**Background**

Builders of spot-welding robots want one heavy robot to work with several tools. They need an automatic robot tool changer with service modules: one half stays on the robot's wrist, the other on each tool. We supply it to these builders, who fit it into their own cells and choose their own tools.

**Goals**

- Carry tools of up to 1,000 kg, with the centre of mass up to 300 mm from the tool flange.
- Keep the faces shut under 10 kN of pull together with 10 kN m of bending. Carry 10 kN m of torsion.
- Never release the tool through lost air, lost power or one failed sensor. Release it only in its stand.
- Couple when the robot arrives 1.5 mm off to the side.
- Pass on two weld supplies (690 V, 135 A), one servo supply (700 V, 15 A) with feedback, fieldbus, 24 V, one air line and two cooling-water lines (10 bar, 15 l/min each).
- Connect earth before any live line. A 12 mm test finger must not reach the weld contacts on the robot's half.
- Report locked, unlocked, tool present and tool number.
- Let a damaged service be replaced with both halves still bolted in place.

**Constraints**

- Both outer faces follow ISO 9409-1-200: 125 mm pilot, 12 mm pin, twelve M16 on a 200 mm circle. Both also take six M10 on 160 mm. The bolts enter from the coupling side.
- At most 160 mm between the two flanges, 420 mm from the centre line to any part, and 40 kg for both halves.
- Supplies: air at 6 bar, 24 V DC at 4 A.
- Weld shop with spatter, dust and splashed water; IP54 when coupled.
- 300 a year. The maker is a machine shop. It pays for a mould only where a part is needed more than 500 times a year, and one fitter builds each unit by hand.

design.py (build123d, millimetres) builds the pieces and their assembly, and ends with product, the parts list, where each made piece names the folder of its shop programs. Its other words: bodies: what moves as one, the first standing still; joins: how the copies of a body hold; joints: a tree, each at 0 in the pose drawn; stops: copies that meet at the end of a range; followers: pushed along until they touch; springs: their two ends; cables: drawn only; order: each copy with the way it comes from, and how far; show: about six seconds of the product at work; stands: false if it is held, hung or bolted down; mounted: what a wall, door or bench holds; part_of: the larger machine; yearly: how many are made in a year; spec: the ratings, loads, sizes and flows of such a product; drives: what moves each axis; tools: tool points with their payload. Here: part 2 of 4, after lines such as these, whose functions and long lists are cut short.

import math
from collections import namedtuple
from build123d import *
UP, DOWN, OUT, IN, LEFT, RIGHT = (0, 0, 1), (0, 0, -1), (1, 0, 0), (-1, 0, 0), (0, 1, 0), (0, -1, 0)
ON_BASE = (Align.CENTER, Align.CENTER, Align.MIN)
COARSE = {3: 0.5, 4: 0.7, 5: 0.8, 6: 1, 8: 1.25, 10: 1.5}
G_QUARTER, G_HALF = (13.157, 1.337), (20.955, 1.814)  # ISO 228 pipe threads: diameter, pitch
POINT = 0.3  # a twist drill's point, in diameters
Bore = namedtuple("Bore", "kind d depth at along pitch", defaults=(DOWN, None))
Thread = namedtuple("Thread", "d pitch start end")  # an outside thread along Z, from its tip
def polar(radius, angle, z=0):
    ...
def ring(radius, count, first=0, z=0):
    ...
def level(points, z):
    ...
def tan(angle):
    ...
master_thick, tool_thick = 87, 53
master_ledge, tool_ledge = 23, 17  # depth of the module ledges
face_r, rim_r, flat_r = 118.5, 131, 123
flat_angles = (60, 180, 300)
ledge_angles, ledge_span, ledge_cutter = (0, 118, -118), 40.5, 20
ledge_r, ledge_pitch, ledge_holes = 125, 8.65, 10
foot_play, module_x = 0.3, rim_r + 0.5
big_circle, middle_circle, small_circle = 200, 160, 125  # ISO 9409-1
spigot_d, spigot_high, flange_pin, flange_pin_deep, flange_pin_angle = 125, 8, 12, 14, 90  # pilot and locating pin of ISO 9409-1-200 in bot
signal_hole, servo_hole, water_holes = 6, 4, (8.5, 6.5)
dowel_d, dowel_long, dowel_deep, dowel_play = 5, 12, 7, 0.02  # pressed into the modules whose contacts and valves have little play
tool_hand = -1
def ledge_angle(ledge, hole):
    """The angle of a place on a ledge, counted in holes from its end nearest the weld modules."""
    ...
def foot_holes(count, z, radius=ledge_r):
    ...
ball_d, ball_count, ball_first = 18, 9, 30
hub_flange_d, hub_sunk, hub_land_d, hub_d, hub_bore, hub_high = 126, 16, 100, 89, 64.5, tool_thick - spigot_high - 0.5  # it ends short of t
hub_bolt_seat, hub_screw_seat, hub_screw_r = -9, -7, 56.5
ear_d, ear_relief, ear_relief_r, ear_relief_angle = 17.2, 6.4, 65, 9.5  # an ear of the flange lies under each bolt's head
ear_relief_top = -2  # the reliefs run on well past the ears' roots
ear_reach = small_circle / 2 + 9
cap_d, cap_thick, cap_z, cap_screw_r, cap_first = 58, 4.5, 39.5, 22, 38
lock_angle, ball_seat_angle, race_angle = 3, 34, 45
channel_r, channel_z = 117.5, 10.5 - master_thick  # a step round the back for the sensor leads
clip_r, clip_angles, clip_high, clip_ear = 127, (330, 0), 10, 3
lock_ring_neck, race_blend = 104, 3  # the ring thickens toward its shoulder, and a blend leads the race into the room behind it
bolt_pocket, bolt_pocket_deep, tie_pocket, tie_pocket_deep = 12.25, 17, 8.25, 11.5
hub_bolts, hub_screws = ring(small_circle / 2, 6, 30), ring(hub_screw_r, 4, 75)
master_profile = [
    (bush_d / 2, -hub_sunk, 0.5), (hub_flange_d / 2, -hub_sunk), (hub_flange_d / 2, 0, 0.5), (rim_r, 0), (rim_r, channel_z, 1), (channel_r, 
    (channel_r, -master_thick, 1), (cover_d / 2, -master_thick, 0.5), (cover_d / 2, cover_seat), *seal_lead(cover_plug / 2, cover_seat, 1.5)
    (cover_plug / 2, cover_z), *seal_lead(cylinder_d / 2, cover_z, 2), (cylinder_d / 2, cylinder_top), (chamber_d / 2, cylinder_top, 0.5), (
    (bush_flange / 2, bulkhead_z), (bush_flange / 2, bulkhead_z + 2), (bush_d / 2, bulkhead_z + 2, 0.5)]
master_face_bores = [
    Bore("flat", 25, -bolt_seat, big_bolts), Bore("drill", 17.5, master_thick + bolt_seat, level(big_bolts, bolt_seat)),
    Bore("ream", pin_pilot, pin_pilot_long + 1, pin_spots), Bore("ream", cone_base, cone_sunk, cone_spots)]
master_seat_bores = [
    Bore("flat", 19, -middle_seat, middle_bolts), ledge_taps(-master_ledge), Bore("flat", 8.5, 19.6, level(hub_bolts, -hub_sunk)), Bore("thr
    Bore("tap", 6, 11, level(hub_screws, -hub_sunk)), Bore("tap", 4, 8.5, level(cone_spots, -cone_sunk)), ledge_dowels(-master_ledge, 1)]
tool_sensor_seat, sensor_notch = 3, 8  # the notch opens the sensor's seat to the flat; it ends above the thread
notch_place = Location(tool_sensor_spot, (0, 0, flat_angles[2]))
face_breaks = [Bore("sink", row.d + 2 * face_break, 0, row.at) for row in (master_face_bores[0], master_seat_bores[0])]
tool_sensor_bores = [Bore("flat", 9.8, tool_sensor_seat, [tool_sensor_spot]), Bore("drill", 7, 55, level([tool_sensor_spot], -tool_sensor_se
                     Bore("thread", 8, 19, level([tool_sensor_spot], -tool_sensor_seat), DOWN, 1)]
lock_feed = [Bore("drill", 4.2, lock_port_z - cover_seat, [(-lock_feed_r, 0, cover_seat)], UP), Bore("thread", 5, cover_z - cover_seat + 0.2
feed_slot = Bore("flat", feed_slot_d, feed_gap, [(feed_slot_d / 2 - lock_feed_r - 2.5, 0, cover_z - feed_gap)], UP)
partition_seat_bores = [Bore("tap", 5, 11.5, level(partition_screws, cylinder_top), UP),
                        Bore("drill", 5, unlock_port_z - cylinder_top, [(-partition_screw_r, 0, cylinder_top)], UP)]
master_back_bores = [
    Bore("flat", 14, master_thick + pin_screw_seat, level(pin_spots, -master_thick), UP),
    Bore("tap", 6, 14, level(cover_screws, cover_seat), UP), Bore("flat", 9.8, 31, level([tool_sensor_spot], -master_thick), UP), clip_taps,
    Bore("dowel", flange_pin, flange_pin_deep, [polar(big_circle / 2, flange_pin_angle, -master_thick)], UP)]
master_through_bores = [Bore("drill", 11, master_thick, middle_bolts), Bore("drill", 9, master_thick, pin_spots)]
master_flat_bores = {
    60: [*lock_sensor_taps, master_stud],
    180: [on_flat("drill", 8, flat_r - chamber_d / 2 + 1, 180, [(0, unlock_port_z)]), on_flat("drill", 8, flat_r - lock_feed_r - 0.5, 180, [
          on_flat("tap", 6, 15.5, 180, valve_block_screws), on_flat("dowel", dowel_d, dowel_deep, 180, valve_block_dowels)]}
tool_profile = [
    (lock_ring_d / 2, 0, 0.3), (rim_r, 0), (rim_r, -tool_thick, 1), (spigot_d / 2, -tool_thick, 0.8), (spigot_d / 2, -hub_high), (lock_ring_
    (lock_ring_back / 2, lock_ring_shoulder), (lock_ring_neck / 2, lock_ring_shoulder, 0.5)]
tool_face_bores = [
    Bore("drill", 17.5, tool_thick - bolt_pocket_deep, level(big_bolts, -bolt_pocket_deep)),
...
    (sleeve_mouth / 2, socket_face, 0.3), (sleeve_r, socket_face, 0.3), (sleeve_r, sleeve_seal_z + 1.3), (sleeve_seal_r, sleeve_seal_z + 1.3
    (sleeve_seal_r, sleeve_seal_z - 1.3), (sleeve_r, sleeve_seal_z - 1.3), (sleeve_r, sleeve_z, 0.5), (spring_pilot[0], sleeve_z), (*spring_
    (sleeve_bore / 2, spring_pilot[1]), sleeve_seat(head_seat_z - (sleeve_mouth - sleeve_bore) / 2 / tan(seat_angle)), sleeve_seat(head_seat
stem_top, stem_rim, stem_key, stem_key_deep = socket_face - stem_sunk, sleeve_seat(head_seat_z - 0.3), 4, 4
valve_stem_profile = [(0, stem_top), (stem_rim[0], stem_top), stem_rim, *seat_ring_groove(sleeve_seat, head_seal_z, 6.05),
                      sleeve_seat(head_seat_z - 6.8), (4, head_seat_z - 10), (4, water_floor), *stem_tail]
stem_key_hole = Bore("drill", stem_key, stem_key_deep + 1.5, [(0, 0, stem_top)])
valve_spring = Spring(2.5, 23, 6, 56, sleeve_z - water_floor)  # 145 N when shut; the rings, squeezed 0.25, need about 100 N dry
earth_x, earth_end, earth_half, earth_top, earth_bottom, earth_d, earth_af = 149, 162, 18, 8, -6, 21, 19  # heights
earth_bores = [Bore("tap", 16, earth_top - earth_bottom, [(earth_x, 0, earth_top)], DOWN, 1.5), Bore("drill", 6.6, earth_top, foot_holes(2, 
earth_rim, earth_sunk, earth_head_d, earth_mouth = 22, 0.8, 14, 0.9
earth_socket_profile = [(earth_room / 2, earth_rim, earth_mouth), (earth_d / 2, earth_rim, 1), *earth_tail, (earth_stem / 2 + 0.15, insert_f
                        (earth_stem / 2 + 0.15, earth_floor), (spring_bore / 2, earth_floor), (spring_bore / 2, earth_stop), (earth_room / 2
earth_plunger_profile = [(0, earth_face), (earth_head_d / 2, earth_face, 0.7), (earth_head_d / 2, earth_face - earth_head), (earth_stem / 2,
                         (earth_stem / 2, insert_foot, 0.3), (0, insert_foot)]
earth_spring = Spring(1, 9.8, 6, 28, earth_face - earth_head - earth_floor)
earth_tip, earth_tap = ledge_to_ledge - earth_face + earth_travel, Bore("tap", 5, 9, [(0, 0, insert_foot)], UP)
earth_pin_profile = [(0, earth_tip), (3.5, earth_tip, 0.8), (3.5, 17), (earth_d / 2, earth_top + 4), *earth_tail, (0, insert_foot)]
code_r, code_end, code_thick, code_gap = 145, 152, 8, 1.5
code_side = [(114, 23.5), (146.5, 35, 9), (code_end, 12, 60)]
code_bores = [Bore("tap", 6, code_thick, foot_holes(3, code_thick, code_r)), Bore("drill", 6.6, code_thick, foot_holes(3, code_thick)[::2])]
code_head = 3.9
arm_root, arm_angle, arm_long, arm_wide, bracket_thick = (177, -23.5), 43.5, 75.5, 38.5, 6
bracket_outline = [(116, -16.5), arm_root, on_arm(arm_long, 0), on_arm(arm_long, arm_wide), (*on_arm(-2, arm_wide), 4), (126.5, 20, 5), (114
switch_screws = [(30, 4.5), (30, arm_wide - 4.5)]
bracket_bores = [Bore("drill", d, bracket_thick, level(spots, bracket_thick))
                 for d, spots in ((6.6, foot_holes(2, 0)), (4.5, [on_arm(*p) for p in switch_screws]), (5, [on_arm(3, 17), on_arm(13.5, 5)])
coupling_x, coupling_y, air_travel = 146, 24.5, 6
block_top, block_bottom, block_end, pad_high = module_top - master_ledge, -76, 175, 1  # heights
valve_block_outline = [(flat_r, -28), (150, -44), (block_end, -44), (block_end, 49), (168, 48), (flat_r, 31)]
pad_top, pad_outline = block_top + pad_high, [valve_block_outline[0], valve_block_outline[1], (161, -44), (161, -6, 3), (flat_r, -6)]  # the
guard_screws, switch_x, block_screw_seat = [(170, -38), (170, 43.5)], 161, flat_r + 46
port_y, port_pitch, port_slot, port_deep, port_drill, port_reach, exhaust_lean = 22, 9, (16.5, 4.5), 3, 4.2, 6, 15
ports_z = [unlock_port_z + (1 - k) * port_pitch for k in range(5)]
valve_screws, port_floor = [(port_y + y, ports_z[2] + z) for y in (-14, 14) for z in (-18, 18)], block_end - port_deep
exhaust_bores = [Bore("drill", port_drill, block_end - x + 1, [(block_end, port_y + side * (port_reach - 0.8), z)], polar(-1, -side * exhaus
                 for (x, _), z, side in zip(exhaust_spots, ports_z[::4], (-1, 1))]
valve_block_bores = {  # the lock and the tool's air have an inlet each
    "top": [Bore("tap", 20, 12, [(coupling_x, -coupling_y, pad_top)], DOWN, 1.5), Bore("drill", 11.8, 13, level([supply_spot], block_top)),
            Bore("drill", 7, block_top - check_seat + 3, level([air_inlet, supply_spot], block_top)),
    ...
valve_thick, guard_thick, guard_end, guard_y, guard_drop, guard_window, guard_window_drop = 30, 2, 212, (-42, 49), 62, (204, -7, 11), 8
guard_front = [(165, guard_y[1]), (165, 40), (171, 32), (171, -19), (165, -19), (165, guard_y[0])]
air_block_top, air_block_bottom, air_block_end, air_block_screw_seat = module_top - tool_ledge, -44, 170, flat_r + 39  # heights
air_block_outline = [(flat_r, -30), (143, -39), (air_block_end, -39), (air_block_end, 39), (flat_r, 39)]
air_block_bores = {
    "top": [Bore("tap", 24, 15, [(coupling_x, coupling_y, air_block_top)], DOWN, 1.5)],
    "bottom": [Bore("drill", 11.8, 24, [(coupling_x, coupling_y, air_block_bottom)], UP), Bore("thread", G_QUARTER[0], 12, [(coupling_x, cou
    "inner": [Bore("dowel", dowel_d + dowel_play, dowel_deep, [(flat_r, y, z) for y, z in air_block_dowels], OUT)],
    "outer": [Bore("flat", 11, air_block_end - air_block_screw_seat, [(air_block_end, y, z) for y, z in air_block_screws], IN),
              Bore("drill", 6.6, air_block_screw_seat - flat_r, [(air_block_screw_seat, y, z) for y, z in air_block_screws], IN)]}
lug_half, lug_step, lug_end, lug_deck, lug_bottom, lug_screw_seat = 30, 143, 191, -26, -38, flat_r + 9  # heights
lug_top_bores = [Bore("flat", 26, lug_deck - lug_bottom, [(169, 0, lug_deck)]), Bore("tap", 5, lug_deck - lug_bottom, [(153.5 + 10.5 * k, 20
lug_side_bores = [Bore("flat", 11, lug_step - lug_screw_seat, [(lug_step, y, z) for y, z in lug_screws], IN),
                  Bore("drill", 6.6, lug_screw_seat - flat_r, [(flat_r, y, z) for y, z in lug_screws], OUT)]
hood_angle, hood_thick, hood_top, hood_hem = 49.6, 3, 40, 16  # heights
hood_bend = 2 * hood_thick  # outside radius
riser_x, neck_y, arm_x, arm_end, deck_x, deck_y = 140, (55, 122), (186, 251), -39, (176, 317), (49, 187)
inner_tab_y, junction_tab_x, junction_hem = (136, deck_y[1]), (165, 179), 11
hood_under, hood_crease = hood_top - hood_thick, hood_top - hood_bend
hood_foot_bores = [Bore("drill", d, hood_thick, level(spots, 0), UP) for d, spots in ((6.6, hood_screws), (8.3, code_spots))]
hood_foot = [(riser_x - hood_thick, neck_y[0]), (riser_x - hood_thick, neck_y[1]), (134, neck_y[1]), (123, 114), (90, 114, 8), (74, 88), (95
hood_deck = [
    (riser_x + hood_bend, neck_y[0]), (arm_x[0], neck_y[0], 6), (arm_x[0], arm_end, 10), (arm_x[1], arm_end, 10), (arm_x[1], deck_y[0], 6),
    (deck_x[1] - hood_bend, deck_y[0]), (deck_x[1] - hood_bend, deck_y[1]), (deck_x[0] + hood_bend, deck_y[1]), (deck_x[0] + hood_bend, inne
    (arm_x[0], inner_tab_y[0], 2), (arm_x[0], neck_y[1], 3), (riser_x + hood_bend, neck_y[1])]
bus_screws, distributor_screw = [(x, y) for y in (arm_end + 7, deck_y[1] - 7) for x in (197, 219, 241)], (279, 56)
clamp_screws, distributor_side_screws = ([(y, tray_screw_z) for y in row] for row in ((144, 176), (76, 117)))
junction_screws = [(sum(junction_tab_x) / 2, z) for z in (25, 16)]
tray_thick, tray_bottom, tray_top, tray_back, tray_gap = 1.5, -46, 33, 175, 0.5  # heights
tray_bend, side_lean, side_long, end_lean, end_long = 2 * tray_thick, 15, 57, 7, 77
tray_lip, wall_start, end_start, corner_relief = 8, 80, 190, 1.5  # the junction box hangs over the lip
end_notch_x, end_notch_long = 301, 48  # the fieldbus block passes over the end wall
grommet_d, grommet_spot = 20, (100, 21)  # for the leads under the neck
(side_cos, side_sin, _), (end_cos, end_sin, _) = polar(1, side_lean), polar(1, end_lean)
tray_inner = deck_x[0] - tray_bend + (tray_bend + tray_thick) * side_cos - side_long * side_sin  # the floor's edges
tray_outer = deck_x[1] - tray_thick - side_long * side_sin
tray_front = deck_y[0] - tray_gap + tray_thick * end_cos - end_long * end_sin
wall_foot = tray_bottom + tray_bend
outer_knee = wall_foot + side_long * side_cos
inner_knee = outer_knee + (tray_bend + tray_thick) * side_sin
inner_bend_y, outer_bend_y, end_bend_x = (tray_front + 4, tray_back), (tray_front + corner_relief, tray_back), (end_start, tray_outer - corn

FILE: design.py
tray_floor = [(tray_inner, inner_bend_y[0]), (end_start - 6, tray_front), (end_bend_x[1], tray_front), (tray_outer, outer_bend_y[0]), (tray_outer, tray_back), (tray_inner, tray_back)]


def corner_y(z):
    """The outer wall covers the end wall's edge, and ends flush with its face."""
    return tray_front - tray_bend + (z - wall_foot) * tan(end_lean)


# Each wall is drawn as (along its bend, up from its bend)
back_edge, corner_x, corner_knee = [(tray_back, 0), (deck_y[1], side_long - 2), (deck_y[1], side_long)], deck_x[1] - tray_gap, (outer_knee - wall_foot) / end_cos
inner_wall = [(inner_bend_y[0], 0), *back_edge, (wall_start, side_long), (wall_start, tray_lip, 4), (inner_bend_y[0], tray_lip, 3)]
outer_wall = [(outer_bend_y[0], 0), *back_edge, (corner_y(outer_knee), side_long), (corner_y(wall_foot), corner_relief), (outer_bend_y[0], corner_relief)]
inner_band = [(wall_start, 0), (deck_y[1], 0), (deck_y[1], tray_top - inner_knee, 2), (wall_start, tray_top - inner_knee, 2)]
outer_band = [(corner_y(outer_knee), 0), (deck_y[1], 0), (deck_y[1], tray_top - outer_knee, 2), (corner_y(tray_top), tray_top - outer_knee)]
end_wall = [(end_start, 0), (end_bend_x[1], 0), (end_bend_x[1], corner_relief), (corner_x - (corner_knee - corner_relief) * tan(side_lean), corner_relief),
            (corner_x, corner_knee), (corner_x, end_long), (end_notch_x + 3, end_long, 2), (end_notch_x - 3, end_notch_long, 4), (end_start, end_notch_long, 4)]
inner_holes, outer_holes = ([(4.8, (y, z - knee)) for y, z in screws] for screws, knee in ((clamp_screws, inner_knee), (distributor_side_screws, outer_knee)))
tray_roots = {"inner": Plane((tray_inner, 0, tray_bottom), LEFT, UP), "outer": Plane((tray_outer, 0, tray_bottom), RIGHT, UP), "end": Plane((0, tray_front, tray_bottom), IN, UP)}

# ---------------------------------------------------------------- where things stand
master = Location((273, -6, master_thick + spigot_high), (0, 0, -30.6))
tool = Location((-273, 6, tool_thick), (0, 0, -21.5))


def on_ledges(ledge, hole):
    """A module's frame on the master and on the tool half."""
    angle, hand = ledge_angle(ledge, hole), tool_hand if ledge else -1
    return [master * Rot(0, 0, angle) * Pos(0, 0, -master_ledge), tool * Rot(0, 0, hand * angle) * Pos(0, 0, -tool_ledge)]


signal, servo, earth, coding = on_ledges(1, signal_hole), on_ledges(2, servo_hole), on_ledges(1, 3.5), on_ledges(1, 1)
master_welds, tool_welds = zip(on_ledges(0, 6.5), on_ledges(0, 2.5))
master_waters, tool_waters = zip(*[on_ledges(2, hole) for hole in water_holes])
cases, welds, waters = signal + servo, master_welds + tool_welds, master_waters + tool_waters
bracket, hood = on_ledges(2, 1.5)[0], master * Rot(0, 0, hood_angle) * Pos(0, 0, -master_ledge)
valve_block, air_block, lug = master * Rot(0, 0, 180), tool * Rot(0, 0, 180), tool * Rot(0, 0, 60)
noses, sockets = ([w * Pos(water_x, 0) for w in half] for half in (master_waters, tool_waters))
earth_socket, earth_pin = (e * Pos(earth_x, 0) * Rot(0, 0, turn) for e, turn in zip(earth, (-90, -90 * tool_hand)))
plungers = [w * Pos(*p) for w in master_welds for p in poles]
weld_pins = [w * Pos(*p) for w in tool_welds for p in poles]
air_nose, air_socket = valve_block * Pos(coupling_x, -coupling_y, pad_top), air_block * Pos(coupling_x, coupling_y, air_block_top)


# ================================================================ features that the pieces share
def pitch_of(row):
    return row.pitch or COARSE[row.d]


def tap_drill(row):
    """Diameter and depth of the hole under a tap."""
    return round(row.d - pitch_of(row), 1), row.depth + 2.5 * pitch_of(row)


def chamfered(profile):
    """A turned outline with each (radius, z, chamfer) corner cut off."""
    points = []
    for k, (r, z, *size) in enumerate(profile):
        for other in (profile[k - 1], profile[(k + 1) % len(profile)]) if size else ():
            part = size[0] / math.dist((r, z), other[:2])
            points.append((r + (other[0] - r) * part, z + (other[1] - z) * part))
        if not size:
            points.append((r, z))
    return points


def turned(profile, mode=Mode.ADD):
    with BuildSketch(Plane.XZ) as half:
        Polygon(*chamfered(profile), align=None)
    revolve(half.sketch, Axis.Z, mode=mode)


def bore(*rows):
    for row in rows:
        r, deep = row.d / 2, row.depth
        if row.kind == "tap":
            core, drilled = tap_drill(row)
            wall = [(r, 0), (r, deep), (core / 2, deep), (core / 2, drilled), (0, drilled + POINT * core)]
        elif row.kind == "sink":
            wall = [(r, 0), (0, r)]
        elif row.kind == "dowel":
            wall = [(r, 0), (r, deep + 1), (0, deep + 1 + POINT * row.d)]
        elif row.kind == "ream":
            wall = [(r + 0.4, 0), (r, 0.4), (r, deep), (0, deep)]
        else:
            wall = [(r, 0), (r, deep), (0, deep + POINT * row.d * (row.kind == "drill"))]
        with BuildPart(mode=Mode.PRIVATE) as cutter:
            turned([(0, 0), *wall])
        with Locations(*[Plane(spot, z_dir=row.along) for spot in row.at]):
            add(cutter.part, mode=Mode.SUBTRACT)


def at_z(z):
    return Plane.XY.offset(z)


def at_x(x):
    """Drawn in (y, z), facing +X."""
    return Plane.YZ.offset(x)


def at_y(y):
    """Drawn in (x, z), facing -Y."""
    return Plane.XZ.offset(-y)


def both_sides(side):
    return [(x, -y, *r) for x, y, *r in side] + side[::-1]


def outline(points, plane=Plane.XY, foot=None):
    """A polygon whose corners may carry a radius. foot: the radius of the corners where it fits round the plate's face."""
    with BuildSketch(plane) as shape:
        Polygon(*[p[:2] for p in points], align=None)
        for x, y, *radius in points:
            if radius:
                fillet(shape.vertices().sort_by_distance((x, y, 0))[0], radius[0])
        if foot:
            Circle(face_r + foot_play, mode=Mode.SUBTRACT)
            fillet(shape.vertices().sort_by_distance((0, 0, 0))[:2], foot)
    return shape.sketch


def oblong(wide, high, radius, plane, *centres):
    with BuildSketch(plane) as shape:
        with Locations(*centres):
            RectangleRounded(wide, high, radius) if radius else Rectangle(wide, high)
    return shape.sketch


def discs(d, plane, *centres):
    with BuildSketch(plane) as shape:
        with Locations(*[c[:2] for c in centres or [(0, 0)]]):
            Circle(d / 2)
    return shape.sketch


def hexagon(across_flats, z):
    with BuildSketch(at_z(z)) as shape:
        RegularPolygon(across_flats / 2, 6, major_radius=False)
    return shape.sketch


def block(x, y, z, mode=Mode.ADD):
    with Locations((x[0], y[0], z[0])):
        Box(x[1] - x[0], y[1] - y[0], z[1] - z[0], align=Align.MIN, mode=mode)


def clear_ledge():
    """Takes away what would lie under the ledge."""
    block((100, module_x), (-70, 70), (-50, 0), Mode.SUBTRACT)


def elbow(centre, first, second, long, thick):
    """A quarter bend with an inside radius of one thickness, from the direction first to the direction second."""
    with BuildSketch(Plane(centre, first, Vector(first).cross(Vector(second)))) as section:
        Circle(2 * thick)
        Circle(thick, mode=Mode.SUBTRACT)
        Rectangle(2 * thick, 2 * thick, align=Align.MIN, mode=Mode.INTERSECT)
    extrude(section.sketch, long / 2, both=True)


def fold_axis(angle, thick):
    return Axis((0, 0, 2 * thick if angle > 0 else -thick), OUT)


def folded(root, angle, thick):
    """The plane of a sheet's underside after a bend with an inside radius of one thickness; root has X along the bend and Y running on."""
    centre = fold_axis(angle, thick).position
    return Plane(root.location * Pos(centre) * Rot(angle, 0, 0) * Pos(-centre))


def flange(root, angle, thick, wall, holes=()):
    """Adds a bend and the wall that follows it. wall: its outline, whose first two corners lie on the bend; holes: (diameter, centre)."""
    side = root.x_dir.X + root.x_dir.Y
    wall, (a, b) = [(side * along, *rest) for along, *rest in wall], (side * corner[0] for corner in wall[:2])
    axis, plane = fold_axis(angle, thick).located(root.location), folded(root, angle, thick)
    revolve(oblong(abs(b - a), thick, 0, Plane(root.location * Rot(90, 0, 0)), ((a + b) / 2, thick / 2)), axis if angle > 0 else -axis, abs(angle))
    extrude(outline(wall, plane), thick, dir=plane.z_dir)
    for d, (along, up) in holes:
        extrude(discs(d, plane, (side * along, up)), thick, mode=Mode.SUBTRACT)
    return plane


def make_turned(profile, *rows):
    with BuildPart() as piece:
        turned(profile)
        bore(*rows)
    return piece.part


def make_ring(outer, inner, high):
    return make_turned([(inner / 2, 0), (outer / 2, 0), (outer / 2, high), (inner / 2, high)])


def make_spring(spring):
    return make_ring(spring.outer, spring.outer - 2 * spring.wire, spring.fitted)


# ================================================================ plates and lock
def flats_and_ledges(deep):
    with PolarLocations(flat_r, len(flat_angles), flat_angles[0]):
        Box(20, 120, 200, align=(Align.MIN, Align.CENTER, Align.CENTER), mode=Mode.SUBTRACT)
    with BuildSketch() as ledges:
        for angle in ledge_angles:
            with BuildLine(mode=Mode.PRIVATE) as path:
                CenterArc((0, 0), face_r + ledge_cutter / 2, angle - ledge_span, 2 * ledge_span)
            SlotArc(path.wire(), ledge_cutter)
    extrude(ledges.sketch, -deep, mode=Mode.SUBTRACT)


def bolt_notches(d, floor, root=0):
    """The hub's bolts stand on the joint line between its flange and the body."""
    notches = extrude(discs(d, Plane.XY, *hub_bolts), floor, mode=Mode.PRIVATE)
    for notch in notches.solids():
        add(notch.fillet(root, notch.edges().group_by(Axis.Z)[0]) if root else notch, mode=Mode.SUBTRACT)


def make_master_body():
    with BuildPart() as body:
        turned(master_profile)
        flats_and_ledges(master_ledge)
        bolt_notches(bolt_head_room, -hub_sunk)
        with Locations(notch_place):
            Box(2 * sensor_notch, sensor_notch, tool_sensor_seat, align=(Align.MIN, Align.CENTER, Align.MAX), mode=Mode.SUBTRACT)
        bore(*master_through_bores, *master_face_bores, *master_seat_bores, *face_breaks, *tool_sensor_bores, *master_back_bores)
        bore(*lock_feed, feed_slot, *partition_seat_bores)
        for rows in master_flat_bores.values():
            bore(*rows)
    return body.part


def three_cornered(inside, corner, radius, count, first, turn):
    """A ring of rounded triangular pockets for bolt heads; turn 0 points them outward."""
    pocket = outline([(*polar(2 * inside, turn + 120 * k)[:2], corner) for k in range(3)])
    with BuildSketch() as pockets:
        with PolarLocations(radius, count, first):
            add(pocket)
    return pockets.sketch


def make_tool_plate():
    with BuildPart() as plate:
        turned(tool_profile)
        flats_and_ledges(tool_ledge)
        extrude(three_cornered(bolt_pocket, 9.5, big_circle / 2, 12, 15, 180), -bolt_pocket_deep, mode=Mode.SUBTRACT)
        extrude(three_cornered(tie_pocket, 5, middle_circle / 2, 6, 30, 180), -tie_pocket_deep, mode=Mode.SUBTRACT)
        extrude(three_cornered(tie_pocket, 5, small_circle / 2, 6, 30, 0), -tie_pocket_deep, mode=Mode.SUBTRACT)
        bore(*tool_face_bores, tool_dowels, tool_flange_pin, *ring_pin_bores)
        for rows in tool_flat_bores.values():
            bore(*rows)
    return plate.part

def make_lock_hub():
    with BuildPart() as hub:
        turned(hub_profile)
        with BuildSketch(at_z(-hub_sunk)):
            Circle(ear_reach + 1)
            Circle(hub_flange_d / 2 - 0.2, mode=Mode.SUBTRACT)
            with Locations(*hub_bolts):
                Circle(ear_d / 2, mode=Mode.SUBTRACT)
        extrude(amount=hub_sunk + ear_cut, mode=Mode.SUBTRACT)
        extrude(discs(ear_relief, at_z(-hub_sunk), *ear_reliefs), hub_sunk + ear_relief_top, mode=Mode.SUBTRACT)
        bolt_notches(hub_notch, hub_bolt_seat, bolt_seat_root)
        bore(*hub_bores)
        for angle in ball_angles:
            bore(*ball_bores(angle))
    return hub.part


def make_cam():
    track = make_turned([(0, cam_land), *track_profile, (0, cap_z)])
    with BuildPart() as cam:
        turned(cam_profile)
        with Locations(*track_axes):
            add(track, mode=Mode.SUBTRACT)
        bore(cam_stem_tap, cam_cap_taps, cam_spanner_holes)
    return cam.part


def make_cam_cap():
    return make_turned(cap_profile, *cap_bores)


def make_piston():
    return make_turned(piston_profile, piston_spanner_holes)


def make_front_piston():
    return make_turned(front_piston_profile, *rod_ports)


def make_partition():
    return make_turned(partition_profile, *partition_bores)


def make_rear_cover():
    return make_turned(cover_profile, *cover_bores)


def make_stem_bush():
    return make_turned(stem_bush_profile)


def make_lock_spring():
    return make_spring(lock_spring)


def make_lock_ring():
    with BuildPart() as race:
        with BuildSketch(Plane.XZ) as half:
            Polygon(*chamfered(lock_ring_profile), align=None)
            fillet(half.vertices().sort_by_distance(lock_ring_race[0])[0], race_blend)
        revolve(axis=Axis.Z)
        with BuildSketch(Plane.XZ, mode=Mode.PRIVATE) as quarter:
            Circle(ball_seat_r)
            Rectangle(ball_d, ball_d, align=Align.MIN, mode=Mode.INTERSECT)
            Rectangle(2 * ball_d, 2 * ball_seat_reach, -ball_seat_angle, mode=Mode.INTERSECT)
        seat = revolve(quarter.sketch, Axis.Z, mode=Mode.PRIVATE)
        with Locations(*ball_seats):
            add(seat, mode=Mode.SUBTRACT)
        bore(ring_notch)
    return race.part


def make_guide_pin():
    return make_turned(guide_pin_profile, guide_pin_tap)


def make_centring_cone():
    return make_turned(cone_profile)


def make_guide_bush():
    return make_turned(guide_bush_profile)


def make_cone_bush():
    return make_turned(cone_bush_profile)


# ================================================================ signal and servo modules
def oval(grow, z):
    """The outline of the contact pocket, grown all round."""
    side = oval_reach * math.sin(math.radians(oval_lean)) + oval_end + grow
    x, y = side / math.cos(math.radians(oval_lean)), side / math.sin(math.radians(oval_lean))
    return outline([(oval_x + x, 0, oval_flank + grow), (oval_x, y, oval_end + grow), (oval_x - x, 0, oval_flank + grow), (oval_x, -y, oval_end + grow)], at_z(z))


def make_housing(kind):
    with BuildPart() as housing:
        extrude(outline(both_sides(case_side), at_z(case_bottom), foot=5), module_top - case_bottom)
        clear_ledge()
        extrude(outline([(oval_x + x, y, r) for x, y, r in mark], at_z(module_top)), -0.5, mode=Mode.SUBTRACT)
        extrude(discs(mark_dot_d, at_z(module_top), *[(oval_x + x, y) for x, y in mark_dots]), -1, mode=Mode.SUBTRACT)
        extrude(oval(0, oval_floor), module_top, mode=Mode.SUBTRACT)
        extrude(outline(both_sides(room_side), at_z(case_bottom)), room_roof - case_bottom, mode=Mode.SUBTRACT)
        tall_room = [(tall_room_x, 35, case_corner), *room_side[1:]]
        extrude(outline(both_sides(tall_room), at_z(room_roof)), tall_room_roof - room_roof, mode=Mode.SUBTRACT)
        extrude(oblong(*window, case_corner, at_x(case_end), (0, case_mid)), -case_wall - 2, mode=Mode.SUBTRACT)
        bore(*case_top_bores, *case_pilots, *case_under_bores[kind], case_end_taps, *case_side_bores[kind])
    return housing.part


def make_signal_housing():
    return make_housing("master")


def make_tool_signal_housing():
    return make_housing("tool")


def make_servo_housing():
    return make_housing("servo")


def make_end_plate(kind):
    with BuildPart() as plate:
        extrude(oblong(2 * case_half, module_top - case_bottom, 2, at_x(end_plate_x), (0, case_mid)), end_plate_thick)
        bore(end_plate_holes, end_plate_ports[kind])
    return plate.part


def make_signal_end_plate():
    return make_end_plate("master")


def make_tool_end_plate():
    return make_end_plate("tool")


def make_servo_end_plate():
    return make_end_plate("servo")


def make_end_gasket():
    with BuildPart() as gasket:
        with BuildSketch(at_x(case_end)):
            with Locations((0, case_mid)):
                RectangleRounded(2 * case_half, module_top - case_bottom, 2)
                RectangleRounded(*window, case_corner, mode=Mode.SUBTRACT)
            with Locations(*[p[1:] for p in end_screws]):
                Circle(2.1, mode=Mode.SUBTRACT)
        extrude(amount=gasket_thick)
    return gasket.part


def floor_plate(z, thick):
    extrude(outline(both_sides(case_side), at_z(z)), thick)
    clear_ledge()
    extrude(discs(3.4, at_z(z), *floor_screws), thick, mode=Mode.SUBTRACT)


def make_floor_cover():
    with BuildPart() as cover:
        floor_plate(floor_z, floor_thick)
    return cover.part


def make_board_cover():
    with BuildPart() as cover:
        floor_plate(floor_z, floor_thick)
        bore(spacer_bores)
    return cover.part


def make_floor_gasket():
    with BuildPart() as gasket:
        floor_plate(case_bottom - gasket_thick, gasket_thick)
        extrude(outline(both_sides(room_side), at_z(case_bottom)), -gasket_thick, mode=Mode.SUBTRACT)
    return gasket.part


def make_insert_carrier():
    with BuildPart() as carrier:
        extrude(oval(-2.4, oval_floor), carrier_top - oval_floor)
        bore(*carrier_bores, *carrier_seats)
    return carrier.part


def make_contact_collar():
    with BuildPart() as collar:
        extrude(oval(collar_neck, oval_floor), collar_step - oval_floor)
        extrude(oval(-collar_play, collar_step), collar_top - collar_step)
        extrude(oval(-2, carrier_top), collar_top, mode=Mode.SUBTRACT)
        bore(*carrier_bores, *carrier_seats)
    return collar.part


def make_collar_boot():
    with BuildPart() as boot:
        extrude(oval(2.8, boot_foot), boot_top - boot_foot, taper=draft)
        extrude(oval(collar_neck, boot_foot), boot_flange, mode=Mode.SUBTRACT)
        extrude(oval(-collar_play, boot_foot + boot_flange), boot_top - boot_foot, taper=-draft, mode=Mode.SUBTRACT)
    return boot.part


def make_side_box(*ports):
    with BuildPart() as box:
        extrude(oblong(box_x[1] - box_x[0], module_top - case_bottom, 0, at_y(box_y), (box_mid, case_mid)), -box_wide)
        extrude(oblong(*box_room[:2], 4.5, at_y(box_y), (box_mid, case_mid)), -box_room[2], mode=Mode.SUBTRACT)
        bore(*box_screw_bores, *ports)
    return box.part


def make_socket_box():
    return make_side_box(box_sockets)


def make_gland_box():
    return make_side_box(box_sockets, box_glands)


def make_box_gasket():
    with BuildPart() as gasket:
        extrude(oblong(box_x[1] - box_x[0], module_top - case_bottom, 0, at_y(box_y), (box_mid, case_mid)), gasket_thick)
        extrude(discs(10, at_y(box_y), (box_mid, case_mid)), gasket_thick, mode=Mode.SUBTRACT)
        extrude(discs(3.4, at_y(box_y), *[(x, case_mid) for x in box_screw_x]), gasket_thick, mode=Mode.SUBTRACT)
    return gasket.part


def make_service_plate(y, thick):
    with BuildPart() as plate:
        extrude(oblong(service_x[1] - service_x[0], service_high, 3, at_y(y), (sum(service_x) / 2, service_z)), -thick)
        extrude(discs(3.4, at_y(y), *[(x, service_z) for x in service_screw_x]), -thick, mode=Mode.SUBTRACT)
    return plate.part


def make_service_cover():
    return make_service_plate(box_y, service_thick)


def make_service_gasket():
    return make_service_plate(case_half, gasket_thick)


def make_board():
    with BuildPart() as board:
        with BuildSketch():
            Rectangle(*board_size[:2])
            with Locations(*board_holes):
                Circle(board_hole_d / 2, mode=Mode.SUBTRACT)
        extrude(amount=board_size[2])
    return board.part


def make_interlock_board():
    return make_board()


def make_identity_board():
    return make_board()


# ================================================================ weld modules
def weld_edge(x, inset=0):
    """A point of the slanted side, which keeps clear of the next module."""
    return x, weld_half - (weld_knee - x) * tan(2 * ledge_pitch) - inset / math.cos(math.radians(2 * ledge_pitch))


def weld_side(front, back, inset=0):
    return [weld_edge(front, inset), (weld_knee + inset * tan(ledge_pitch), weld_half - inset, 20 - inset), (back, weld_half - inset)]


def stadium(wide, z):
    with BuildSketch(at_z(z)) as shape:
        with Locations((pole_x, 0)):
            SlotCenterToCenter(oval_run, wide, rotation=90)
    return shape.sketch


def rail_row(z):
    return oblong(*rail_pocket, 0.8, at_z(z), *[((rail_x + weld_end) / 2, (k - (rail_pockets - 1) / 2) * rail_pitch) for k in range(rail_pockets)])


def weld_end_openings(mode=Mode.ADD):
    """What the mould's side core forms: the cable window, a recess and the cap's screw holes."""
    extrude(oblong(*weld_recess, 2, at_x(weld_end), (0, weld_mid)), -9, taper=draft, mode=mode)
    extrude(oblong(weld_window[0], weld_window[1] - 0.6, 2, at_x(weld_end - 9), (0, weld_mid)), -4.5, taper=draft, mode=mode)
    extrude(discs(3, at_x(weld_end), *cap_screw_spots), -10.5, taper=0.5, mode=mode)


def make_weld_housing():
    floor = weld_floor
    with BuildPart() as housing:
        tub = outline(both_sides(weld_side(tub_x, weld_end + 2)), at_z(weld_foot))
        extrude(tub, weld_bottom - weld_foot, taper=draft)
        extrude(tub, tub_top - weld_foot, taper=draft)
        extrude(oblong(weld_end + 2 - rail_x, 2 * weld_half - 0.2, 0, at_z(tub_top), ((rail_x + weld_end + 2) / 2, 0)), module_top - tub_top, taper=draft)
        block((weld_end, weld_end + 5), (-70, 70), (-40, 20), Mode.SUBTRACT)
        extrude(outline(both_sides([weld_edge(108, 0.1), weld_edge(tub_x + 2, 0.1)]), at_z(weld_foot), foot=6), -weld_foot, taper=draft)
        for pocket in foot_pockets:
            for side in (-1, 1):
                extrude(outline([(x, side * y, 1) for x, y in pocket], at_z(weld_foot)), weld_wall - weld_foot, taper=draft, mode=Mode.SUBTRACT)
        extrude(oblong(5, 5.5, 1, at_z(weld_foot), *foot_middle_pockets), weld_wall - weld_foot, taper=draft, mode=Mode.SUBTRACT)
        room = [(x, y, *(r or [2])) for x, y, *r in weld_side(tub_x + weld_wall, rail_x - 1.5, weld_wall)]
        extrude(outline(both_sides(room), at_z(tub_top)), floor - tub_top, taper=draft, mode=Mode.SUBTRACT)
        # Barriers between the poles and two end ribs carry the insert
        extrude(oblong(43, 2.6, 0, at_z(floor - 1), *[(tub_x + 23, s * pole_pitch / 2) for s in (-1, 1)]), insert_seat - floor + 1, taper=draft)
        extrude(oblong(2.6, 11, 0, at_z(floor - 1), *[(pole_x, s * 44.8) for s in (-1, 1)]), insert_seat - floor + 1, taper=draft)
        for pole, top in zip(poles, post_tops):
            extrude(discs(post_d, at_z(top), pole), floor - 1 - top, taper=-draft)
            extrude(discs(post_d - 4, at_z(top), pole), floor - top, taper=draft, mode=Mode.SUBTRACT)
        extrude(discs(lid_boss_d, at_z(tub_top), *lid_screws[3:]), floor - 1 - tub_top, taper=-0.5)
        extrude(oblong(7.5, 3.6, 0, at_z(tub_top), *corner_ribs), floor - 1 - tub_top, taper=-0.5)
        extrude(oblong(7, 5.2, 1, at_z(0), *corner_notches), weld_bottom, taper=-draft, mode=Mode.SUBTRACT)
        extrude(discs(lid_ear_d - 1.6, at_z(weld_foot), *lid_screws[:3]), tub_top - weld_foot)
        extrude(discs(2.4, at_z(tub_top), *lid_screws), -10, taper=0.5, mode=Mode.SUBTRACT)
        extrude(discs(foot_sleeve_d, at_z(weld_foot), *foot_holes(4, 0)), -weld_foot, taper=-0.5, mode=Mode.SUBTRACT)
        extrude(discs(3.4, Plane.XY, *foot_cores), weld_foot - weld_wall, taper=draft, mode=Mode.SUBTRACT)
        extrude(rail_row(module_top), -rail_pocket_deep, taper=draft, mode=Mode.SUBTRACT)
        extrude(rail_row(weld_bottom), rail_pocket_deep, taper=draft, mode=Mode.SUBTRACT)
        weld_end_openings(Mode.SUBTRACT)
    return housing.part


def make_weld_lid():
    with BuildPart() as lid:
        extrude(outline(both_sides(weld_side(tub_x, rail_x - 0.2)), at_z(weld_rim)), module_top - weld_rim)
        extrude(discs(lid_ear_d, at_z(weld_rim), *lid_screws[:3]), module_top - weld_rim)
        extrude(stadium(lid_rim_wide, module_top), 1.5, taper=20)
        extrude(stadium(insert_wide + 3.6, weld_rim), -3)
        extrude(stadium(insert_wide + 0.3, weld_rim), -3, mode=Mode.SUBTRACT)
        extrude(stadium(lid_opening, weld_rim), 5, taper=-draft, mode=Mode.SUBTRACT)
        extrude(discs(3.2, at_z(weld_rim), *lid_screws), module_top - weld_rim, mode=Mode.SUBTRACT)
    return lid.part


def make_lid_gasket():
    with BuildPart() as gasket:
        extrude(outline(both_sides(weld_side(tub_x, rail_x - 0.2)), at_z(tub_top)), gasket_thick)
        extrude(outline(both_sides(weld_side(tub_x + weld_wall, rail_x - 3.5, weld_wall)), at_z(tub_top)), gasket_thick, mode=Mode.SUBTRACT)
        extrude(discs(lid_ear_d - 0.4, at_z(tub_top), *lid_screws[:3]), gasket_thick)
        extrude(discs(lid_boss_d + 1, at_z(tub_top), *lid_screws[3:]), gasket_thick)
        extrude(discs(3.2, at_z(tub_top), *lid_screws), gasket_thick, mode=Mode.SUBTRACT)
    return gasket.part


def make_foot_sleeve():
    return make_turned(foot_sleeve_profile)


def make_weld_socket_insert():
    with BuildPart() as insert:
        extrude(stadium(insert_wide, insert_seat), insert_deck - insert_seat)
        extrude(stadium(socket_wide, insert_deck), socket_top - insert_deck, taper=draft)
        fillet(insert.edges().group_by(Axis.Z)[-1], 1.5)
        extrude(stadium(socket_wide - 4.6, insert_seat), socket_top - 2.5 - insert_seat, taper=draft, mode=Mode.SUBTRACT)
        extrude(discs(16, at_z(socket_top - 2), *poles), socket_foot - socket_top + 2, taper=draft)
        extrude(discs(contact_d + 0.25, at_z(socket_foot), *poles), socket_top - socket_foot, taper=-0.5, mode=Mode.SUBTRACT)
        bore(Bore("sink", contact_d + 1.6, 0, level(poles, socket_top)))
    return insert.part


def make_weld_pin_insert():
    with BuildPart() as insert:
        extrude(stadium(insert_wide, insert_seat), insert_deck - insert_seat)
        extrude(discs(contact_stem + 5.5, at_z(insert_seat), *poles), insert_foot - insert_seat, taper=draft)
        extrude(discs(contact_stem - pin_grip, at_z(insert_foot), *poles), pin_knurl, mode=Mode.SUBTRACT)
        extrude(discs(contact_stem + 0.1, at_z(insert_foot + pin_knurl), *poles), insert_deck - insert_foot, taper=-0.5, mode=Mode.SUBTRACT)
    return insert.part


def make_weld_boot():
    with BuildPart() as boot:
        extrude(stadium(insert_wide, weld_rim), -seal_thick)
        extrude(stadium(lid_opening - 0.3, weld_rim), weld_boot_top - weld_rim, taper=draft)
        extrude(stadium(socket_wide + 0.4, weld_rim), weld_boot_top, both=True, mode=Mode.SUBTRACT)
    return boot.part


def make_insert_gasket():
    with BuildPart() as gasket:
        extrude(stadium(insert_wide, weld_rim), -seal_thick)
        extrude(stadium(socket_wide + 0.2, weld_rim), -seal_thick, mode=Mode.SUBTRACT)
    return gasket.part


def make_cap_gasket():
    with BuildPart() as gasket:
        with BuildSketch(at_x(weld_end)):
            with Locations((0, weld_mid)):
                RectangleRounded(2 * weld_half, module_top - weld_bottom, 2)
                RectangleRounded(*weld_window, 2, mode=Mode.SUBTRACT)
            with Locations(*cap_screw_spots):
                Circle(1.75, mode=Mode.SUBTRACT)
        extrude(amount=gasket_thick)
    return gasket.part


def cap_section(inset):
    """The gland cap's outline, with its two grooves on top."""
    y, top, bottom = weld_half - inset, module_top - inset, weld_bottom + inset
    groove = [(cap_groove_y + 6 + inset / 2, top), (cap_groove_y + 3 + inset / 2, top - 3.5), (cap_groove_y - 3 - inset / 2, top - 3.5), (cap_groove_y - 6 - inset / 2, top)]
    right = [(y, bottom), (y, top), *groove]
    return outline(right + [(-a, b) for a, b in right[::-1]], at_x(gland_cap_x))


def make_gland_cap():
    long = gland_cap_end - gland_cap_x
    with BuildPart() as cap:
        extrude(cap_section(0), long, taper=draft)
        extrude(cap_section(2.5), long - weld_wall, taper=draft, mode=Mode.SUBTRACT)
        extrude(oblong(11, 11, 3, at_x(gland_cap_x), *cap_screw_spots), long - 1, taper=-draft)
        extrude(discs(7.4, at_x(gland_cap_x + weld_wall), *cap_screw_spots), long, taper=-draft, mode=Mode.SUBTRACT)
        extrude(discs(3.8, at_x(gland_cap_x), *cap_screw_spots), weld_wall, mode=Mode.SUBTRACT)
        extrude(discs(gland_d + 0.3, at_x(gland_cap_end), *[(k * gland_pitch, weld_mid) for k in (-1, 0, 1)]), -weld_wall, mode=Mode.SUBTRACT)
    return cap.part


def make_contact_plunger():
    with BuildPart() as plunger:
        turned(plunger_profile)
        extrude(hexagon(contact_af, terminal_z), contact_face - terminal_z, mode=Mode.INTERSECT)
        bore(contact_tap)
    return plunger.part


def make_weld_pin():
    return make_turned(weld_pin_profiles[0], contact_tap)


def make_weld_earth_pin():
    return make_turned(weld_pin_profiles[1], contact_tap)


def make_contact_spring():
    return make_spring(contact_spring)

# ================================================================ water modules
def make_water_block():
    with BuildPart() as water:
        extrude(outline(both_sides(water_side), at_z(water_bottom), foot=4), water_top - water_bottom)
        extrude(discs(2 * water_heel_r, Plane.XY), water_bottom, mode=Mode.SUBTRACT)
        bore(*water_top_bores, *water_port, *water_cross)
    return water.part


def make_water_nose():
    with BuildPart() as nose:
        turned(nose_profile)
        extrude(hexagon(nose_af, valve_thread.start), nose_tip - valve_thread.start, mode=Mode.INTERSECT)
    return nose.part


def make_poppet():
    return make_turned(poppet_profile)


def make_poppet_guide():
    with BuildPart() as guide:
        turned(poppet_guide_profile)
        extrude(hexagon(guide_af, stem_thread.start), 50, mode=Mode.INTERSECT)
    return guide.part


def spanner_flats(across, count, low, high):
    with Locations((0, 0, low)):
        with PolarLocations(across / 2, count):
            Box(10, 40, high - low, align=(Align.MIN, Align.CENTER, Align.MIN), mode=Mode.SUBTRACT)


def make_water_socket():
    with BuildPart() as socket:
        turned(water_socket_profile)
        spanner_flats(socket_af, 2, water_seat, socket_hex_top)
    return socket.part


def make_valve_sleeve():
    with BuildPart() as sleeve:
        turned(sleeve_profile)
        turned(mouth_groove, Mode.SUBTRACT)
    return sleeve.part


def make_valve_stem():
    with BuildPart() as stem:
        turned(valve_stem_profile)
        bore(stem_key_hole)
        extrude(hexagon(stem_key, stem_top), -stem_key_deep, mode=Mode.SUBTRACT)
    return stem.part


def make_valve_spring():
    return make_spring(valve_spring)


# ================================================================ earth, coding, blocks, lug and covers
def make_earth_holder():
    with BuildPart() as holder:
        extrude(outline(both_sides([(112, earth_half - 1.5), (135, earth_half), (earth_end, earth_half, 14)]), at_z(earth_bottom), foot=4), earth_top - earth_bottom)
        clear_ledge()
        bore(*earth_bores)
    return holder.part


def make_earth_socket():
    with BuildPart() as socket:
        turned(earth_socket_profile)
        spanner_flats(earth_af, 2, earth_top, earth_rim)
    return socket.part


def make_earth_pin():
    with BuildPart() as pin:
        turned(earth_pin_profile)
        bore(earth_tap)
        spanner_flats(earth_af, 2, earth_top, earth_rim)
    return pin.part


def make_earth_plunger():
    return make_turned(earth_plunger_profile, earth_tap)


def make_earth_spring():
    return make_spring(earth_spring)


def make_coding_plate():
    with BuildPart() as plate:
        extrude(outline(both_sides(code_side), foot=5), code_thick)
        bore(*code_bores)
    return plate.part


def make_switch_bracket():
    with BuildPart() as plate:
        extrude(outline(bracket_outline, foot=4), bracket_thick)
        bore(*bracket_bores)
    return plate.part


def valve_ports():
    with BuildSketch(at_x(block_end)) as ports:
        with Locations(*[(port_y, z) for z in ports_z]):
            SlotOverall(*port_slot)
    return ports.sketch


def make_valve_block():
    with BuildPart() as manifold:
        extrude(outline(valve_block_outline, at_z(block_bottom)), block_top - block_bottom)
        extrude(outline(pad_outline, at_z(block_top)), pad_high)
        extrude(valve_ports(), -port_deep, mode=Mode.SUBTRACT)
        for rows in (*valve_block_bores.values(), exhaust_bores):
            bore(*rows)
    return manifold.part


def make_air_block():
    with BuildPart() as manifold:
        extrude(outline(air_block_outline, at_z(air_block_bottom)), air_block_top - air_block_bottom)
        for rows in air_block_bores.values():
            bore(*rows)
    return manifold.part


def make_stand_lug():
    with BuildPart() as piece:
        extrude(outline(both_sides([(flat_r, lug_half), (lug_end, lug_half, 4)]), at_z(lug_bottom)), air_block_top - lug_bottom)
        block((lug_step, lug_end), (-lug_half, lug_half), (lug_deck, 0), Mode.SUBTRACT)
        bore(*lug_top_bores, *lug_side_bores)
    return piece.part


def make_valve_guard():
    crease, low, (y0, y1) = guard_end - 2 * guard_thick, block_top - guard_thick, guard_y
    with BuildPart() as guard:
        extrude(outline([*guard_front, (crease, y0), (crease, y1)], at_z(block_top)), guard_thick)
        elbow((crease, (y0 + y1) / 2, low), OUT, UP, y1 - y0, guard_thick)
        block((guard_end - guard_thick, guard_end), guard_y, (low - guard_drop, low))
        block((guard_window[0], guard_end), guard_window[1:], (low - guard_window_drop, 0), Mode.SUBTRACT)
        extrude(discs(4.5, at_z(block_top), *guard_screws), guard_thick, mode=Mode.SUBTRACT)
    return guard.part


def make_valve_cover():
    def span(pair):
        return sum(pair) / 2, pair[1] - pair[0]

    with BuildPart() as cover:
        extrude(outline(hood_foot, foot=3), hood_thick)
        y, long = span(neck_y)
        elbow((riser_x - hood_thick, y, hood_bend), OUT, DOWN, long, hood_thick)
        block((riser_x, riser_x + hood_thick), neck_y, (hood_bend, hood_crease))
        elbow((riser_x + hood_bend, y, hood_crease), IN, UP, long, hood_thick)
        extrude(outline(hood_deck, at_z(hood_under)), hood_thick)
        y, long = span(inner_tab_y)
        elbow((deck_x[0] + hood_bend, y, hood_crease), IN, UP, long, hood_thick)
        block((deck_x[0], deck_x[0] + hood_thick), inner_tab_y, (hood_hem, hood_crease))
        y, long = span(deck_y)
        elbow((deck_x[1] - hood_bend, y, hood_crease), OUT, UP, long, hood_thick)
        block((deck_x[1] - hood_thick, deck_x[1]), deck_y, (hood_hem, hood_crease))
        x, long = span(junction_tab_x)
        elbow((x, neck_y[0], hood_crease), RIGHT, UP, long, hood_thick)
        block(junction_tab_x, (neck_y[0] - hood_bend, neck_y[0] - hood_thick), (junction_hem, hood_crease))
        bore(*hood_foot_bores)
        extrude(discs(4.5, at_z(hood_under), *bus_screws, distributor_screw), hood_thick, mode=Mode.SUBTRACT)
        extrude(discs(4.5, at_x(deck_x[0]), *clamp_screws), hood_thick, mode=Mode.SUBTRACT)
        extrude(discs(4.5, at_x(deck_x[1]), *distributor_side_screws), -hood_thick, mode=Mode.SUBTRACT)
        extrude(discs(3.4, at_y(neck_y[0] - hood_thick), *junction_screws), hood_thick, mode=Mode.SUBTRACT)
    return cover.part


def make_cover_tray():
    with BuildPart() as tray:
        extrude(outline(tray_floor, at_z(tray_bottom)), tray_thick)
        wall = flange(tray_roots["inner"], 90 + side_lean, tray_thick, inner_wall, [(grommet_d, grommet_spot)])
        flange(Plane(wall.location * Pos(0, side_long)), -side_lean, tray_thick, inner_band, inner_holes)
        wall = flange(tray_roots["outer"], 90 - side_lean, tray_thick, outer_wall)
        flange(Plane(wall.location * Pos(0, side_long)), side_lean, tray_thick, outer_band, outer_holes)
        flange(tray_roots["end"], 90 + end_lean, tray_thick, end_wall)
    return tray.part


# ================================================================ bought parts, to their catalogue sizes
CAP_HEADS = {3: (5.5, 2.5), 4: (7, 3), 5: (8.5, 4), 6: (10, 5), 8: (13, 6), 10: (16, 8)}  # across, key
LOW_HEADS = {3: (5.7, 1.65, 6.7, 1.86, 2), 4: (7.6, 2.2, 8.96, 2.48, 2.5), 5: (9.5, 2.75, 11.2, 3.1, 3), 6: (10.5, 3.3, 13.44, 3.72, 4)}  # button across and high, countersunk across and high, key
PAN_HEADS = {2.9: (5.5, 2.4), 3.5: (6.65, 2.9)}


def keyed(profile, key, top, deep):
    with BuildPart() as screw:
        turned(profile)
        extrude(hexagon(key, top), -deep, mode=Mode.SUBTRACT)
    return screw.part


def shank(d, long, start=0):
    return [(d / 2, start), (d / 2, -long, min(0.12 * d, 0.6)), (0, -long)]


def make_cap_screw(d, long):
    across, key = CAP_HEADS[d]
    return keyed([(0, d), (across / 2, d, d / 10), (across / 2, 0), *shank(d, long)], key, d, 0.55 * d)


def make_button_screw(d, long):
    across, high, _, _, key = LOW_HEADS[d]
    return keyed([(0, high), (0.26 * across, high), (0.45 * across, 0.4 * high), (across / 2, 0.15 * high), (across / 2, 0), *shank(d, long)], key, high, 0.6 * high)


def make_sunk_screw(d, long):
    _, _, across, high, key = LOW_HEADS[d]
    return keyed([(0, 0), (across / 2, 0), *shank(d, long, -high)], key, 0, 0.7 * high)


def make_set_screw(d, long):
    return keyed([(0, 0), *shank(d, long)], d / 2, 0, d / 2)


def make_tapping_screw(d, long):
    across, high = PAN_HEADS[d]
    with BuildPart() as screw:
        turned([(0, high), (across / 2, high, 0.9), (across / 2, 0), (d / 2, 0), (d / 2, 0.8 * d - long), (0.3, -long), (0, -long)])
        with Locations((0, 0, high)):
            with PolarLocations(0, 2, 0, 180):
                Box(d, 0.6, high, mode=Mode.SUBTRACT)
    return screw.part


def make_slotted_screw(d, long):
    with BuildPart() as screw:
        turned([(0, code_head), (5, code_head, 0.5), (5, 0), *shank(d, long)])
        block((-5, 5), (-0.8, 0.8), (code_head - 1.6, code_head), Mode.SUBTRACT)
    return screw.part


def make_screw_plug(d, long, across, high, key):
    return keyed([(0, high), (across / 2, high, 0.6), (across / 2, 0), *shank(d, long)], key, high, high + 2)


def make_nut(d, across, high):
    with BuildPart() as nut:
        extrude(hexagon(across, 0), high)
        Cylinder(d / 2, high, align=ON_BASE, mode=Mode.SUBTRACT)
    return nut.part


def make_fitting(d, long, across, high, body, *rows):
    """A threaded tail, a hexagon on the panel and a round body above it."""
    with BuildPart() as fitting:
        turned([*body, *shank(d, long)])
        extrude(hexagon(across, 0), high)
        bore(*rows)
    return fitting.part


def make_m12_socket():
    return make_fitting(12, 6, 15, 2.5, [(0, 10), (6, 10, 0.5)], Bore("flat", 8.5, 6, [(0, 0, 10)]))


def make_m23_socket(long, hex_long):
    bead = long - 13
    body = [(0, long), (11.5, long, 0.6), (11.5, bead + 1.5), (12.5, bead + 1.5, 0.4), (12.5, bead, 0.4), (12, bead), (12, 0)]
    return make_fitting(20, 6, 24, hex_long, body, Bore("flat", 19, 12, [(0, 0, long)]))


def make_gland(d, tail, across, long, cable_d):
    r = across / 2
    body = [(0, long), (r - 4, long), (r - 1, long - 2), (r, long - 5), (r, 6), (r - 1.5, 6), (r - 1.5, 0)]
    with BuildPart() as gland:
        add(make_fitting(d, tail, across, 4, body))
        extrude(hexagon(across - 1, 7), long / 5)
        bore(Bore("flat", cable_d + 0.5, long + tail, [(0, 0, long)]))
    return gland.part


def make_plug_nut():
    return make_turned([(6, 3), (7.5, 3, 0.5), (7.5, 12), (6.8, 12), (6.8, 19), (0, 19), (0, 10), (6, 10)])


def make_plug_grip():
    return make_turned([(0, 19), (7, 19), (7.2, 26), (5.5, 38), (4, 40), (5.5, 42), (5.5, 44), (3.5, 46), (0, 46)])


def make_round_insert(pins):
    spots = [(0, 0), *ring(4.6, 6), *ring(9.2, 12, 15)]
    with BuildPart() as insert:
        turned([(0, module_top), (insert_d / 2, module_top, 0.5), (insert_d / 2, oval_floor + insert_flange), (insert_d / 2 + 1, oval_floor + insert_flange),
                (insert_d / 2 + 1, oval_floor), (insert_tail / 2 - 0.02, oval_floor), (insert_tail / 2 - 0.02, 0, 0.5), (0, 0)])
        extrude(discs(2.9, at_z(oval_floor), insert_key), insert_flange)
        if pins:
            for lot, long in ((spots[:1], face_gap + pin_reach + middle_pin_lead), (spots[1:], face_gap + pin_reach)):
                pin = make_turned([(0, 0), (0.8, 0), (0.8, long, 0.5), (0, long)])
                with Locations(*level(lot, module_top)):
                    add(pin)
        else:
            bore(Bore("flat", 2, 7, level(spots, module_top)), Bore("sink", 2.8, 0, level(spots, module_top)))
    return insert.part


def make_o_ring(inside, cord):
    with BuildPart() as seal:
        Torus((inside + cord) / 2, cord / 2)
    return seal.part


def make_ball():
    with BuildPart() as ball:
        Sphere(ball_d / 2)
    return ball.part


def make_dowel():
    return make_turned([(0, 0), (dowel_d / 2, 0, 0.5), (dowel_d / 2, dowel_long, 0.5), (0, dowel_long)])


def make_cable_lug(size):
    with BuildPart() as terminal:
        extrude(discs(size.eye, Plane.XY), -size.palm)
        block((0, size.eye + 1), (-size.barrel / 2, size.barrel / 2), (-size.palm, 0))
        extrude(discs(size.barrel, at_x(size.eye - 1), (0, -size.barrel / 2 - 0.1)), size.long - size.eye + 1)
        extrude(discs(5.3, Plane.XY), -size.palm, mode=Mode.SUBTRACT)
    return terminal.part


def make_lead_clip():
    with BuildPart() as clip:
        block((channel_r + 0.2, channel_r + 6.3), (-4, 4), (channel_z - clip_high, channel_z))
        block((channel_r + 6.3, clip_r + 3.5), (-4, 4), (channel_z - clip_ear, channel_z))
        block((channel_r, channel_r + 4.8), (-4, 4), (channel_z - clip_high + 1.5, channel_z), Mode.SUBTRACT)
        extrude(discs(3.4, at_z(channel_z), (clip_r, 0)), -clip_ear, mode=Mode.SUBTRACT)
    return clip.part


receptacle_flange, receptacle_end = 232, 266


def make_weld_receptacle():
    with BuildPart() as receptacle:
        extrude(oblong(2 * weld_half, module_top - weld_bottom - 4, 3, at_x(gland_cap_x), (0, weld_mid)), receptacle_flange - gland_cap_x)
        extrude(oblong(2 * weld_half, module_top - weld_bottom, 2, at_x(gland_cap_x), (0, weld_mid)), 3)
        extrude(oblong(4, module_top - weld_bottom + 2, 1, at_x(gland_cap_x + 2), *[(s * y, weld_mid) for s in (-1, 1) for y in (36, 42, 48)]), 9)
        extrude(oblong(96, 36, 14, at_x(receptacle_flange), (0, weld_mid)), 6, taper=25)
        extrude(oblong(59, 30, 11, at_x(receptacle_flange), (15.5, weld_mid)), receptacle_end - receptacle_flange)
        extrude(oblong(28, 30, 11, at_x(receptacle_flange), (-31, weld_mid)), receptacle_end - receptacle_flange)
        extrude(oblong(20, 18, 0, at_x(receptacle_flange), (-16, weld_mid)), receptacle_end - receptacle_flange - 1)
        extrude(discs(16, at_x(receptacle_end), *[(k * 30, weld_mid) for k in (-1, 0, 1)]), -24, mode=Mode.SUBTRACT)
        extrude(discs(3.8, at_x(gland_cap_x), *cap_screw_spots), 11, mode=Mode.SUBTRACT)
        extrude(discs(7.4, at_x(receptacle_flange - 2), *cap_screw_spots), 8, mode=Mode.SUBTRACT)
    return receptacle.part


air_nose_tip, air_socket_face, air_stop = 11, 4, air_travel + overtravel


def make_air_nose():
    return make_fitting(20, 10, 27, 4, [(0, air_nose_tip), (10.4, air_nose_tip, 0.6), (10.4, 0)],
                        Bore("flat", 14.2, air_nose_tip, [(0, 0, air_nose_tip)]), Bore("flat", 6, 10, [(0, 0, 0)]))


def make_air_socket():
    with BuildPart() as socket:
        add(make_fitting(24, 13, 27, air_socket_face, [(0, 0)]))
        turned([(7, air_socket_face), (10.6, air_socket_face), (10.6, 1 - air_stop), (7, 1 - air_stop)], Mode.SUBTRACT)
        extrude(hexagon(2.5, air_socket_face), -2, mode=Mode.SUBTRACT)
    return socket.part


switch_socket = Bore("thread", 12, 5, [(10, 0, 14)], IN, 1)


def make_pressure_switch():
    with BuildPart() as switch:
        turned([(0, 1), *shank(10, 8, 1)])
        block((-10, 10), (-11, 11), (1, 26))
        chamfer(switch.edges().group_by(Axis.Z)[-1], 0.8)
        extrude(oblong(6, 4, 0.4, at_y(11), (-4, 22), (4, 22)), 0.5, mode=Mode.SUBTRACT)
        bore(switch_socket)
    return switch.part


valve_y, valve_z, valve_screw_seat = (port_y - 21, port_y + 21), (ports_z[2] - 32, ports_z[2] + 32), block_end + 28
pilot_y, pilot_z, valve_plug = (-30, valve_y[0]), (-68, -16), (180, -8, -80)


def make_lock_valve():
    with BuildPart() as valve:
        block((block_end, block_end + valve_thick), valve_y, valve_z)
        block((block_end + 2, block_end + valve_thick), pilot_y, pilot_z)
        block((block_end + valve_thick, block_end + valve_thick + 4), (-6, 2), (-30, pilot_z[1]))
        block((valve_plug[0], valve_plug[0] + 22), (valve_plug[1] - 8, valve_plug[1] + 8), (valve_plug[2] - 5, pilot_z[0]))
        extrude(valve_ports(), port_deep, mode=Mode.SUBTRACT)
        extrude(discs(5.5, at_x(block_end), *valve_screws), valve_thick, mode=Mode.SUBTRACT)
        extrude(discs(9.5, at_x(valve_screw_seat), *valve_screws), valve_thick, mode=Mode.SUBTRACT)
    return valve.part


check_thread = Thread(*G_QUARTER, -9.5, -2.5)


def make_check_valve():
    """It screws into its port ahead of the hose fitting; z = 0 is its seat."""
    return make_turned([(2.5, 0), (5.7, 0, 0.3), (5.7, check_thread.end), (check_thread.d / 2, check_thread.end), (check_thread.d / 2, check_thread.start, 0.6),
                        (2.5, check_thread.start)])


bus_x, bus_y, bus_bottom, plug_end, plug_z = (189, 249), (-27, 150), 7.5, 184, 18
bus_plugs, distributor_plugs, bus_ports = (209, 224), (257, 273), [(x, y) for y in (-12, 18, 84, 118) for x in (205, 233)]
distributor_y = deck_y[0] + 2
junction_x, junction_y, junction_draft, junction_lid, junction_bottom, junction_mouth = (152, 188), (40, 78), 6, 4, -2, -8
junction_sockets = [(x, y, junction_mouth) for x in (164, 179) for y in (49, 60, 71)]
junction_ports, junction_outlets = [junction_sockets[k] for k in (0, 1, 3, 4)], junction_sockets[2::3]
junction_face = neck_y[0] - hood_thick
junction_taps = [Bore("tap", 3, 7, [(x, junction_face, z) for x, z in junction_screws], LEFT)]
bus_taps = [Bore("tap", 4, 6, level(bus_screws, hood_under))]
distributor_taps = [Bore("tap", 4, 8, level([distributor_screw], hood_under)), Bore("tap", 4, 8, [(deck_x[1] - hood_thick, y, z) for y, z in distributor_side_screws], IN)]
clamp_taps = [Bore("tap", 4, 7, [(deck_x[0] + hood_thick, y, z) for y, z in clamp_screws], OUT)]
switch_taps = [Bore("tap", 4, 8, level(switch_screws, 0))]


def make_fieldbus_block():
    with BuildPart() as node:
        extrude(oblong(bus_x[1] - bus_x[0], deck_y[1] - arm_end - 4, 10, at_z(hood_under), (sum(bus_x) / 2, (deck_y[1] + arm_end) / 2)), -6)
        block(bus_x, bus_y, (bus_bottom, hood_under - 6))
        extrude(discs(14, at_z(bus_bottom), *bus_ports), -10)
        extrude(discs(13, at_y(bus_y[1]), *[(x, plug_z) for x in bus_plugs]), bus_y[1] - plug_end)
        bore(*bus_taps)
    return node.part


def make_power_distributor():
    with BuildPart() as distributor:
        x0, x1 = bus_x[1] + 1, deck_x[1] - hood_thick
        extrude(outline([(x0, -10), (x1 - 8, -10), (x1, hood_hem), (x1, hood_under, hood_thick + 0.5), (x0, hood_under)], at_y(distributor_y)), distributor_y - bus_y[1])
        extrude(discs(14, at_z(-10), *[(x, y) for x in (267, 296) for y in (88, 126)]), -10)
        extrude(discs(13, at_y(bus_y[1]), *[(x, plug_z) for x in distributor_plugs]), bus_y[1] - plug_end)
        bore(*distributor_taps)
    return distributor.part
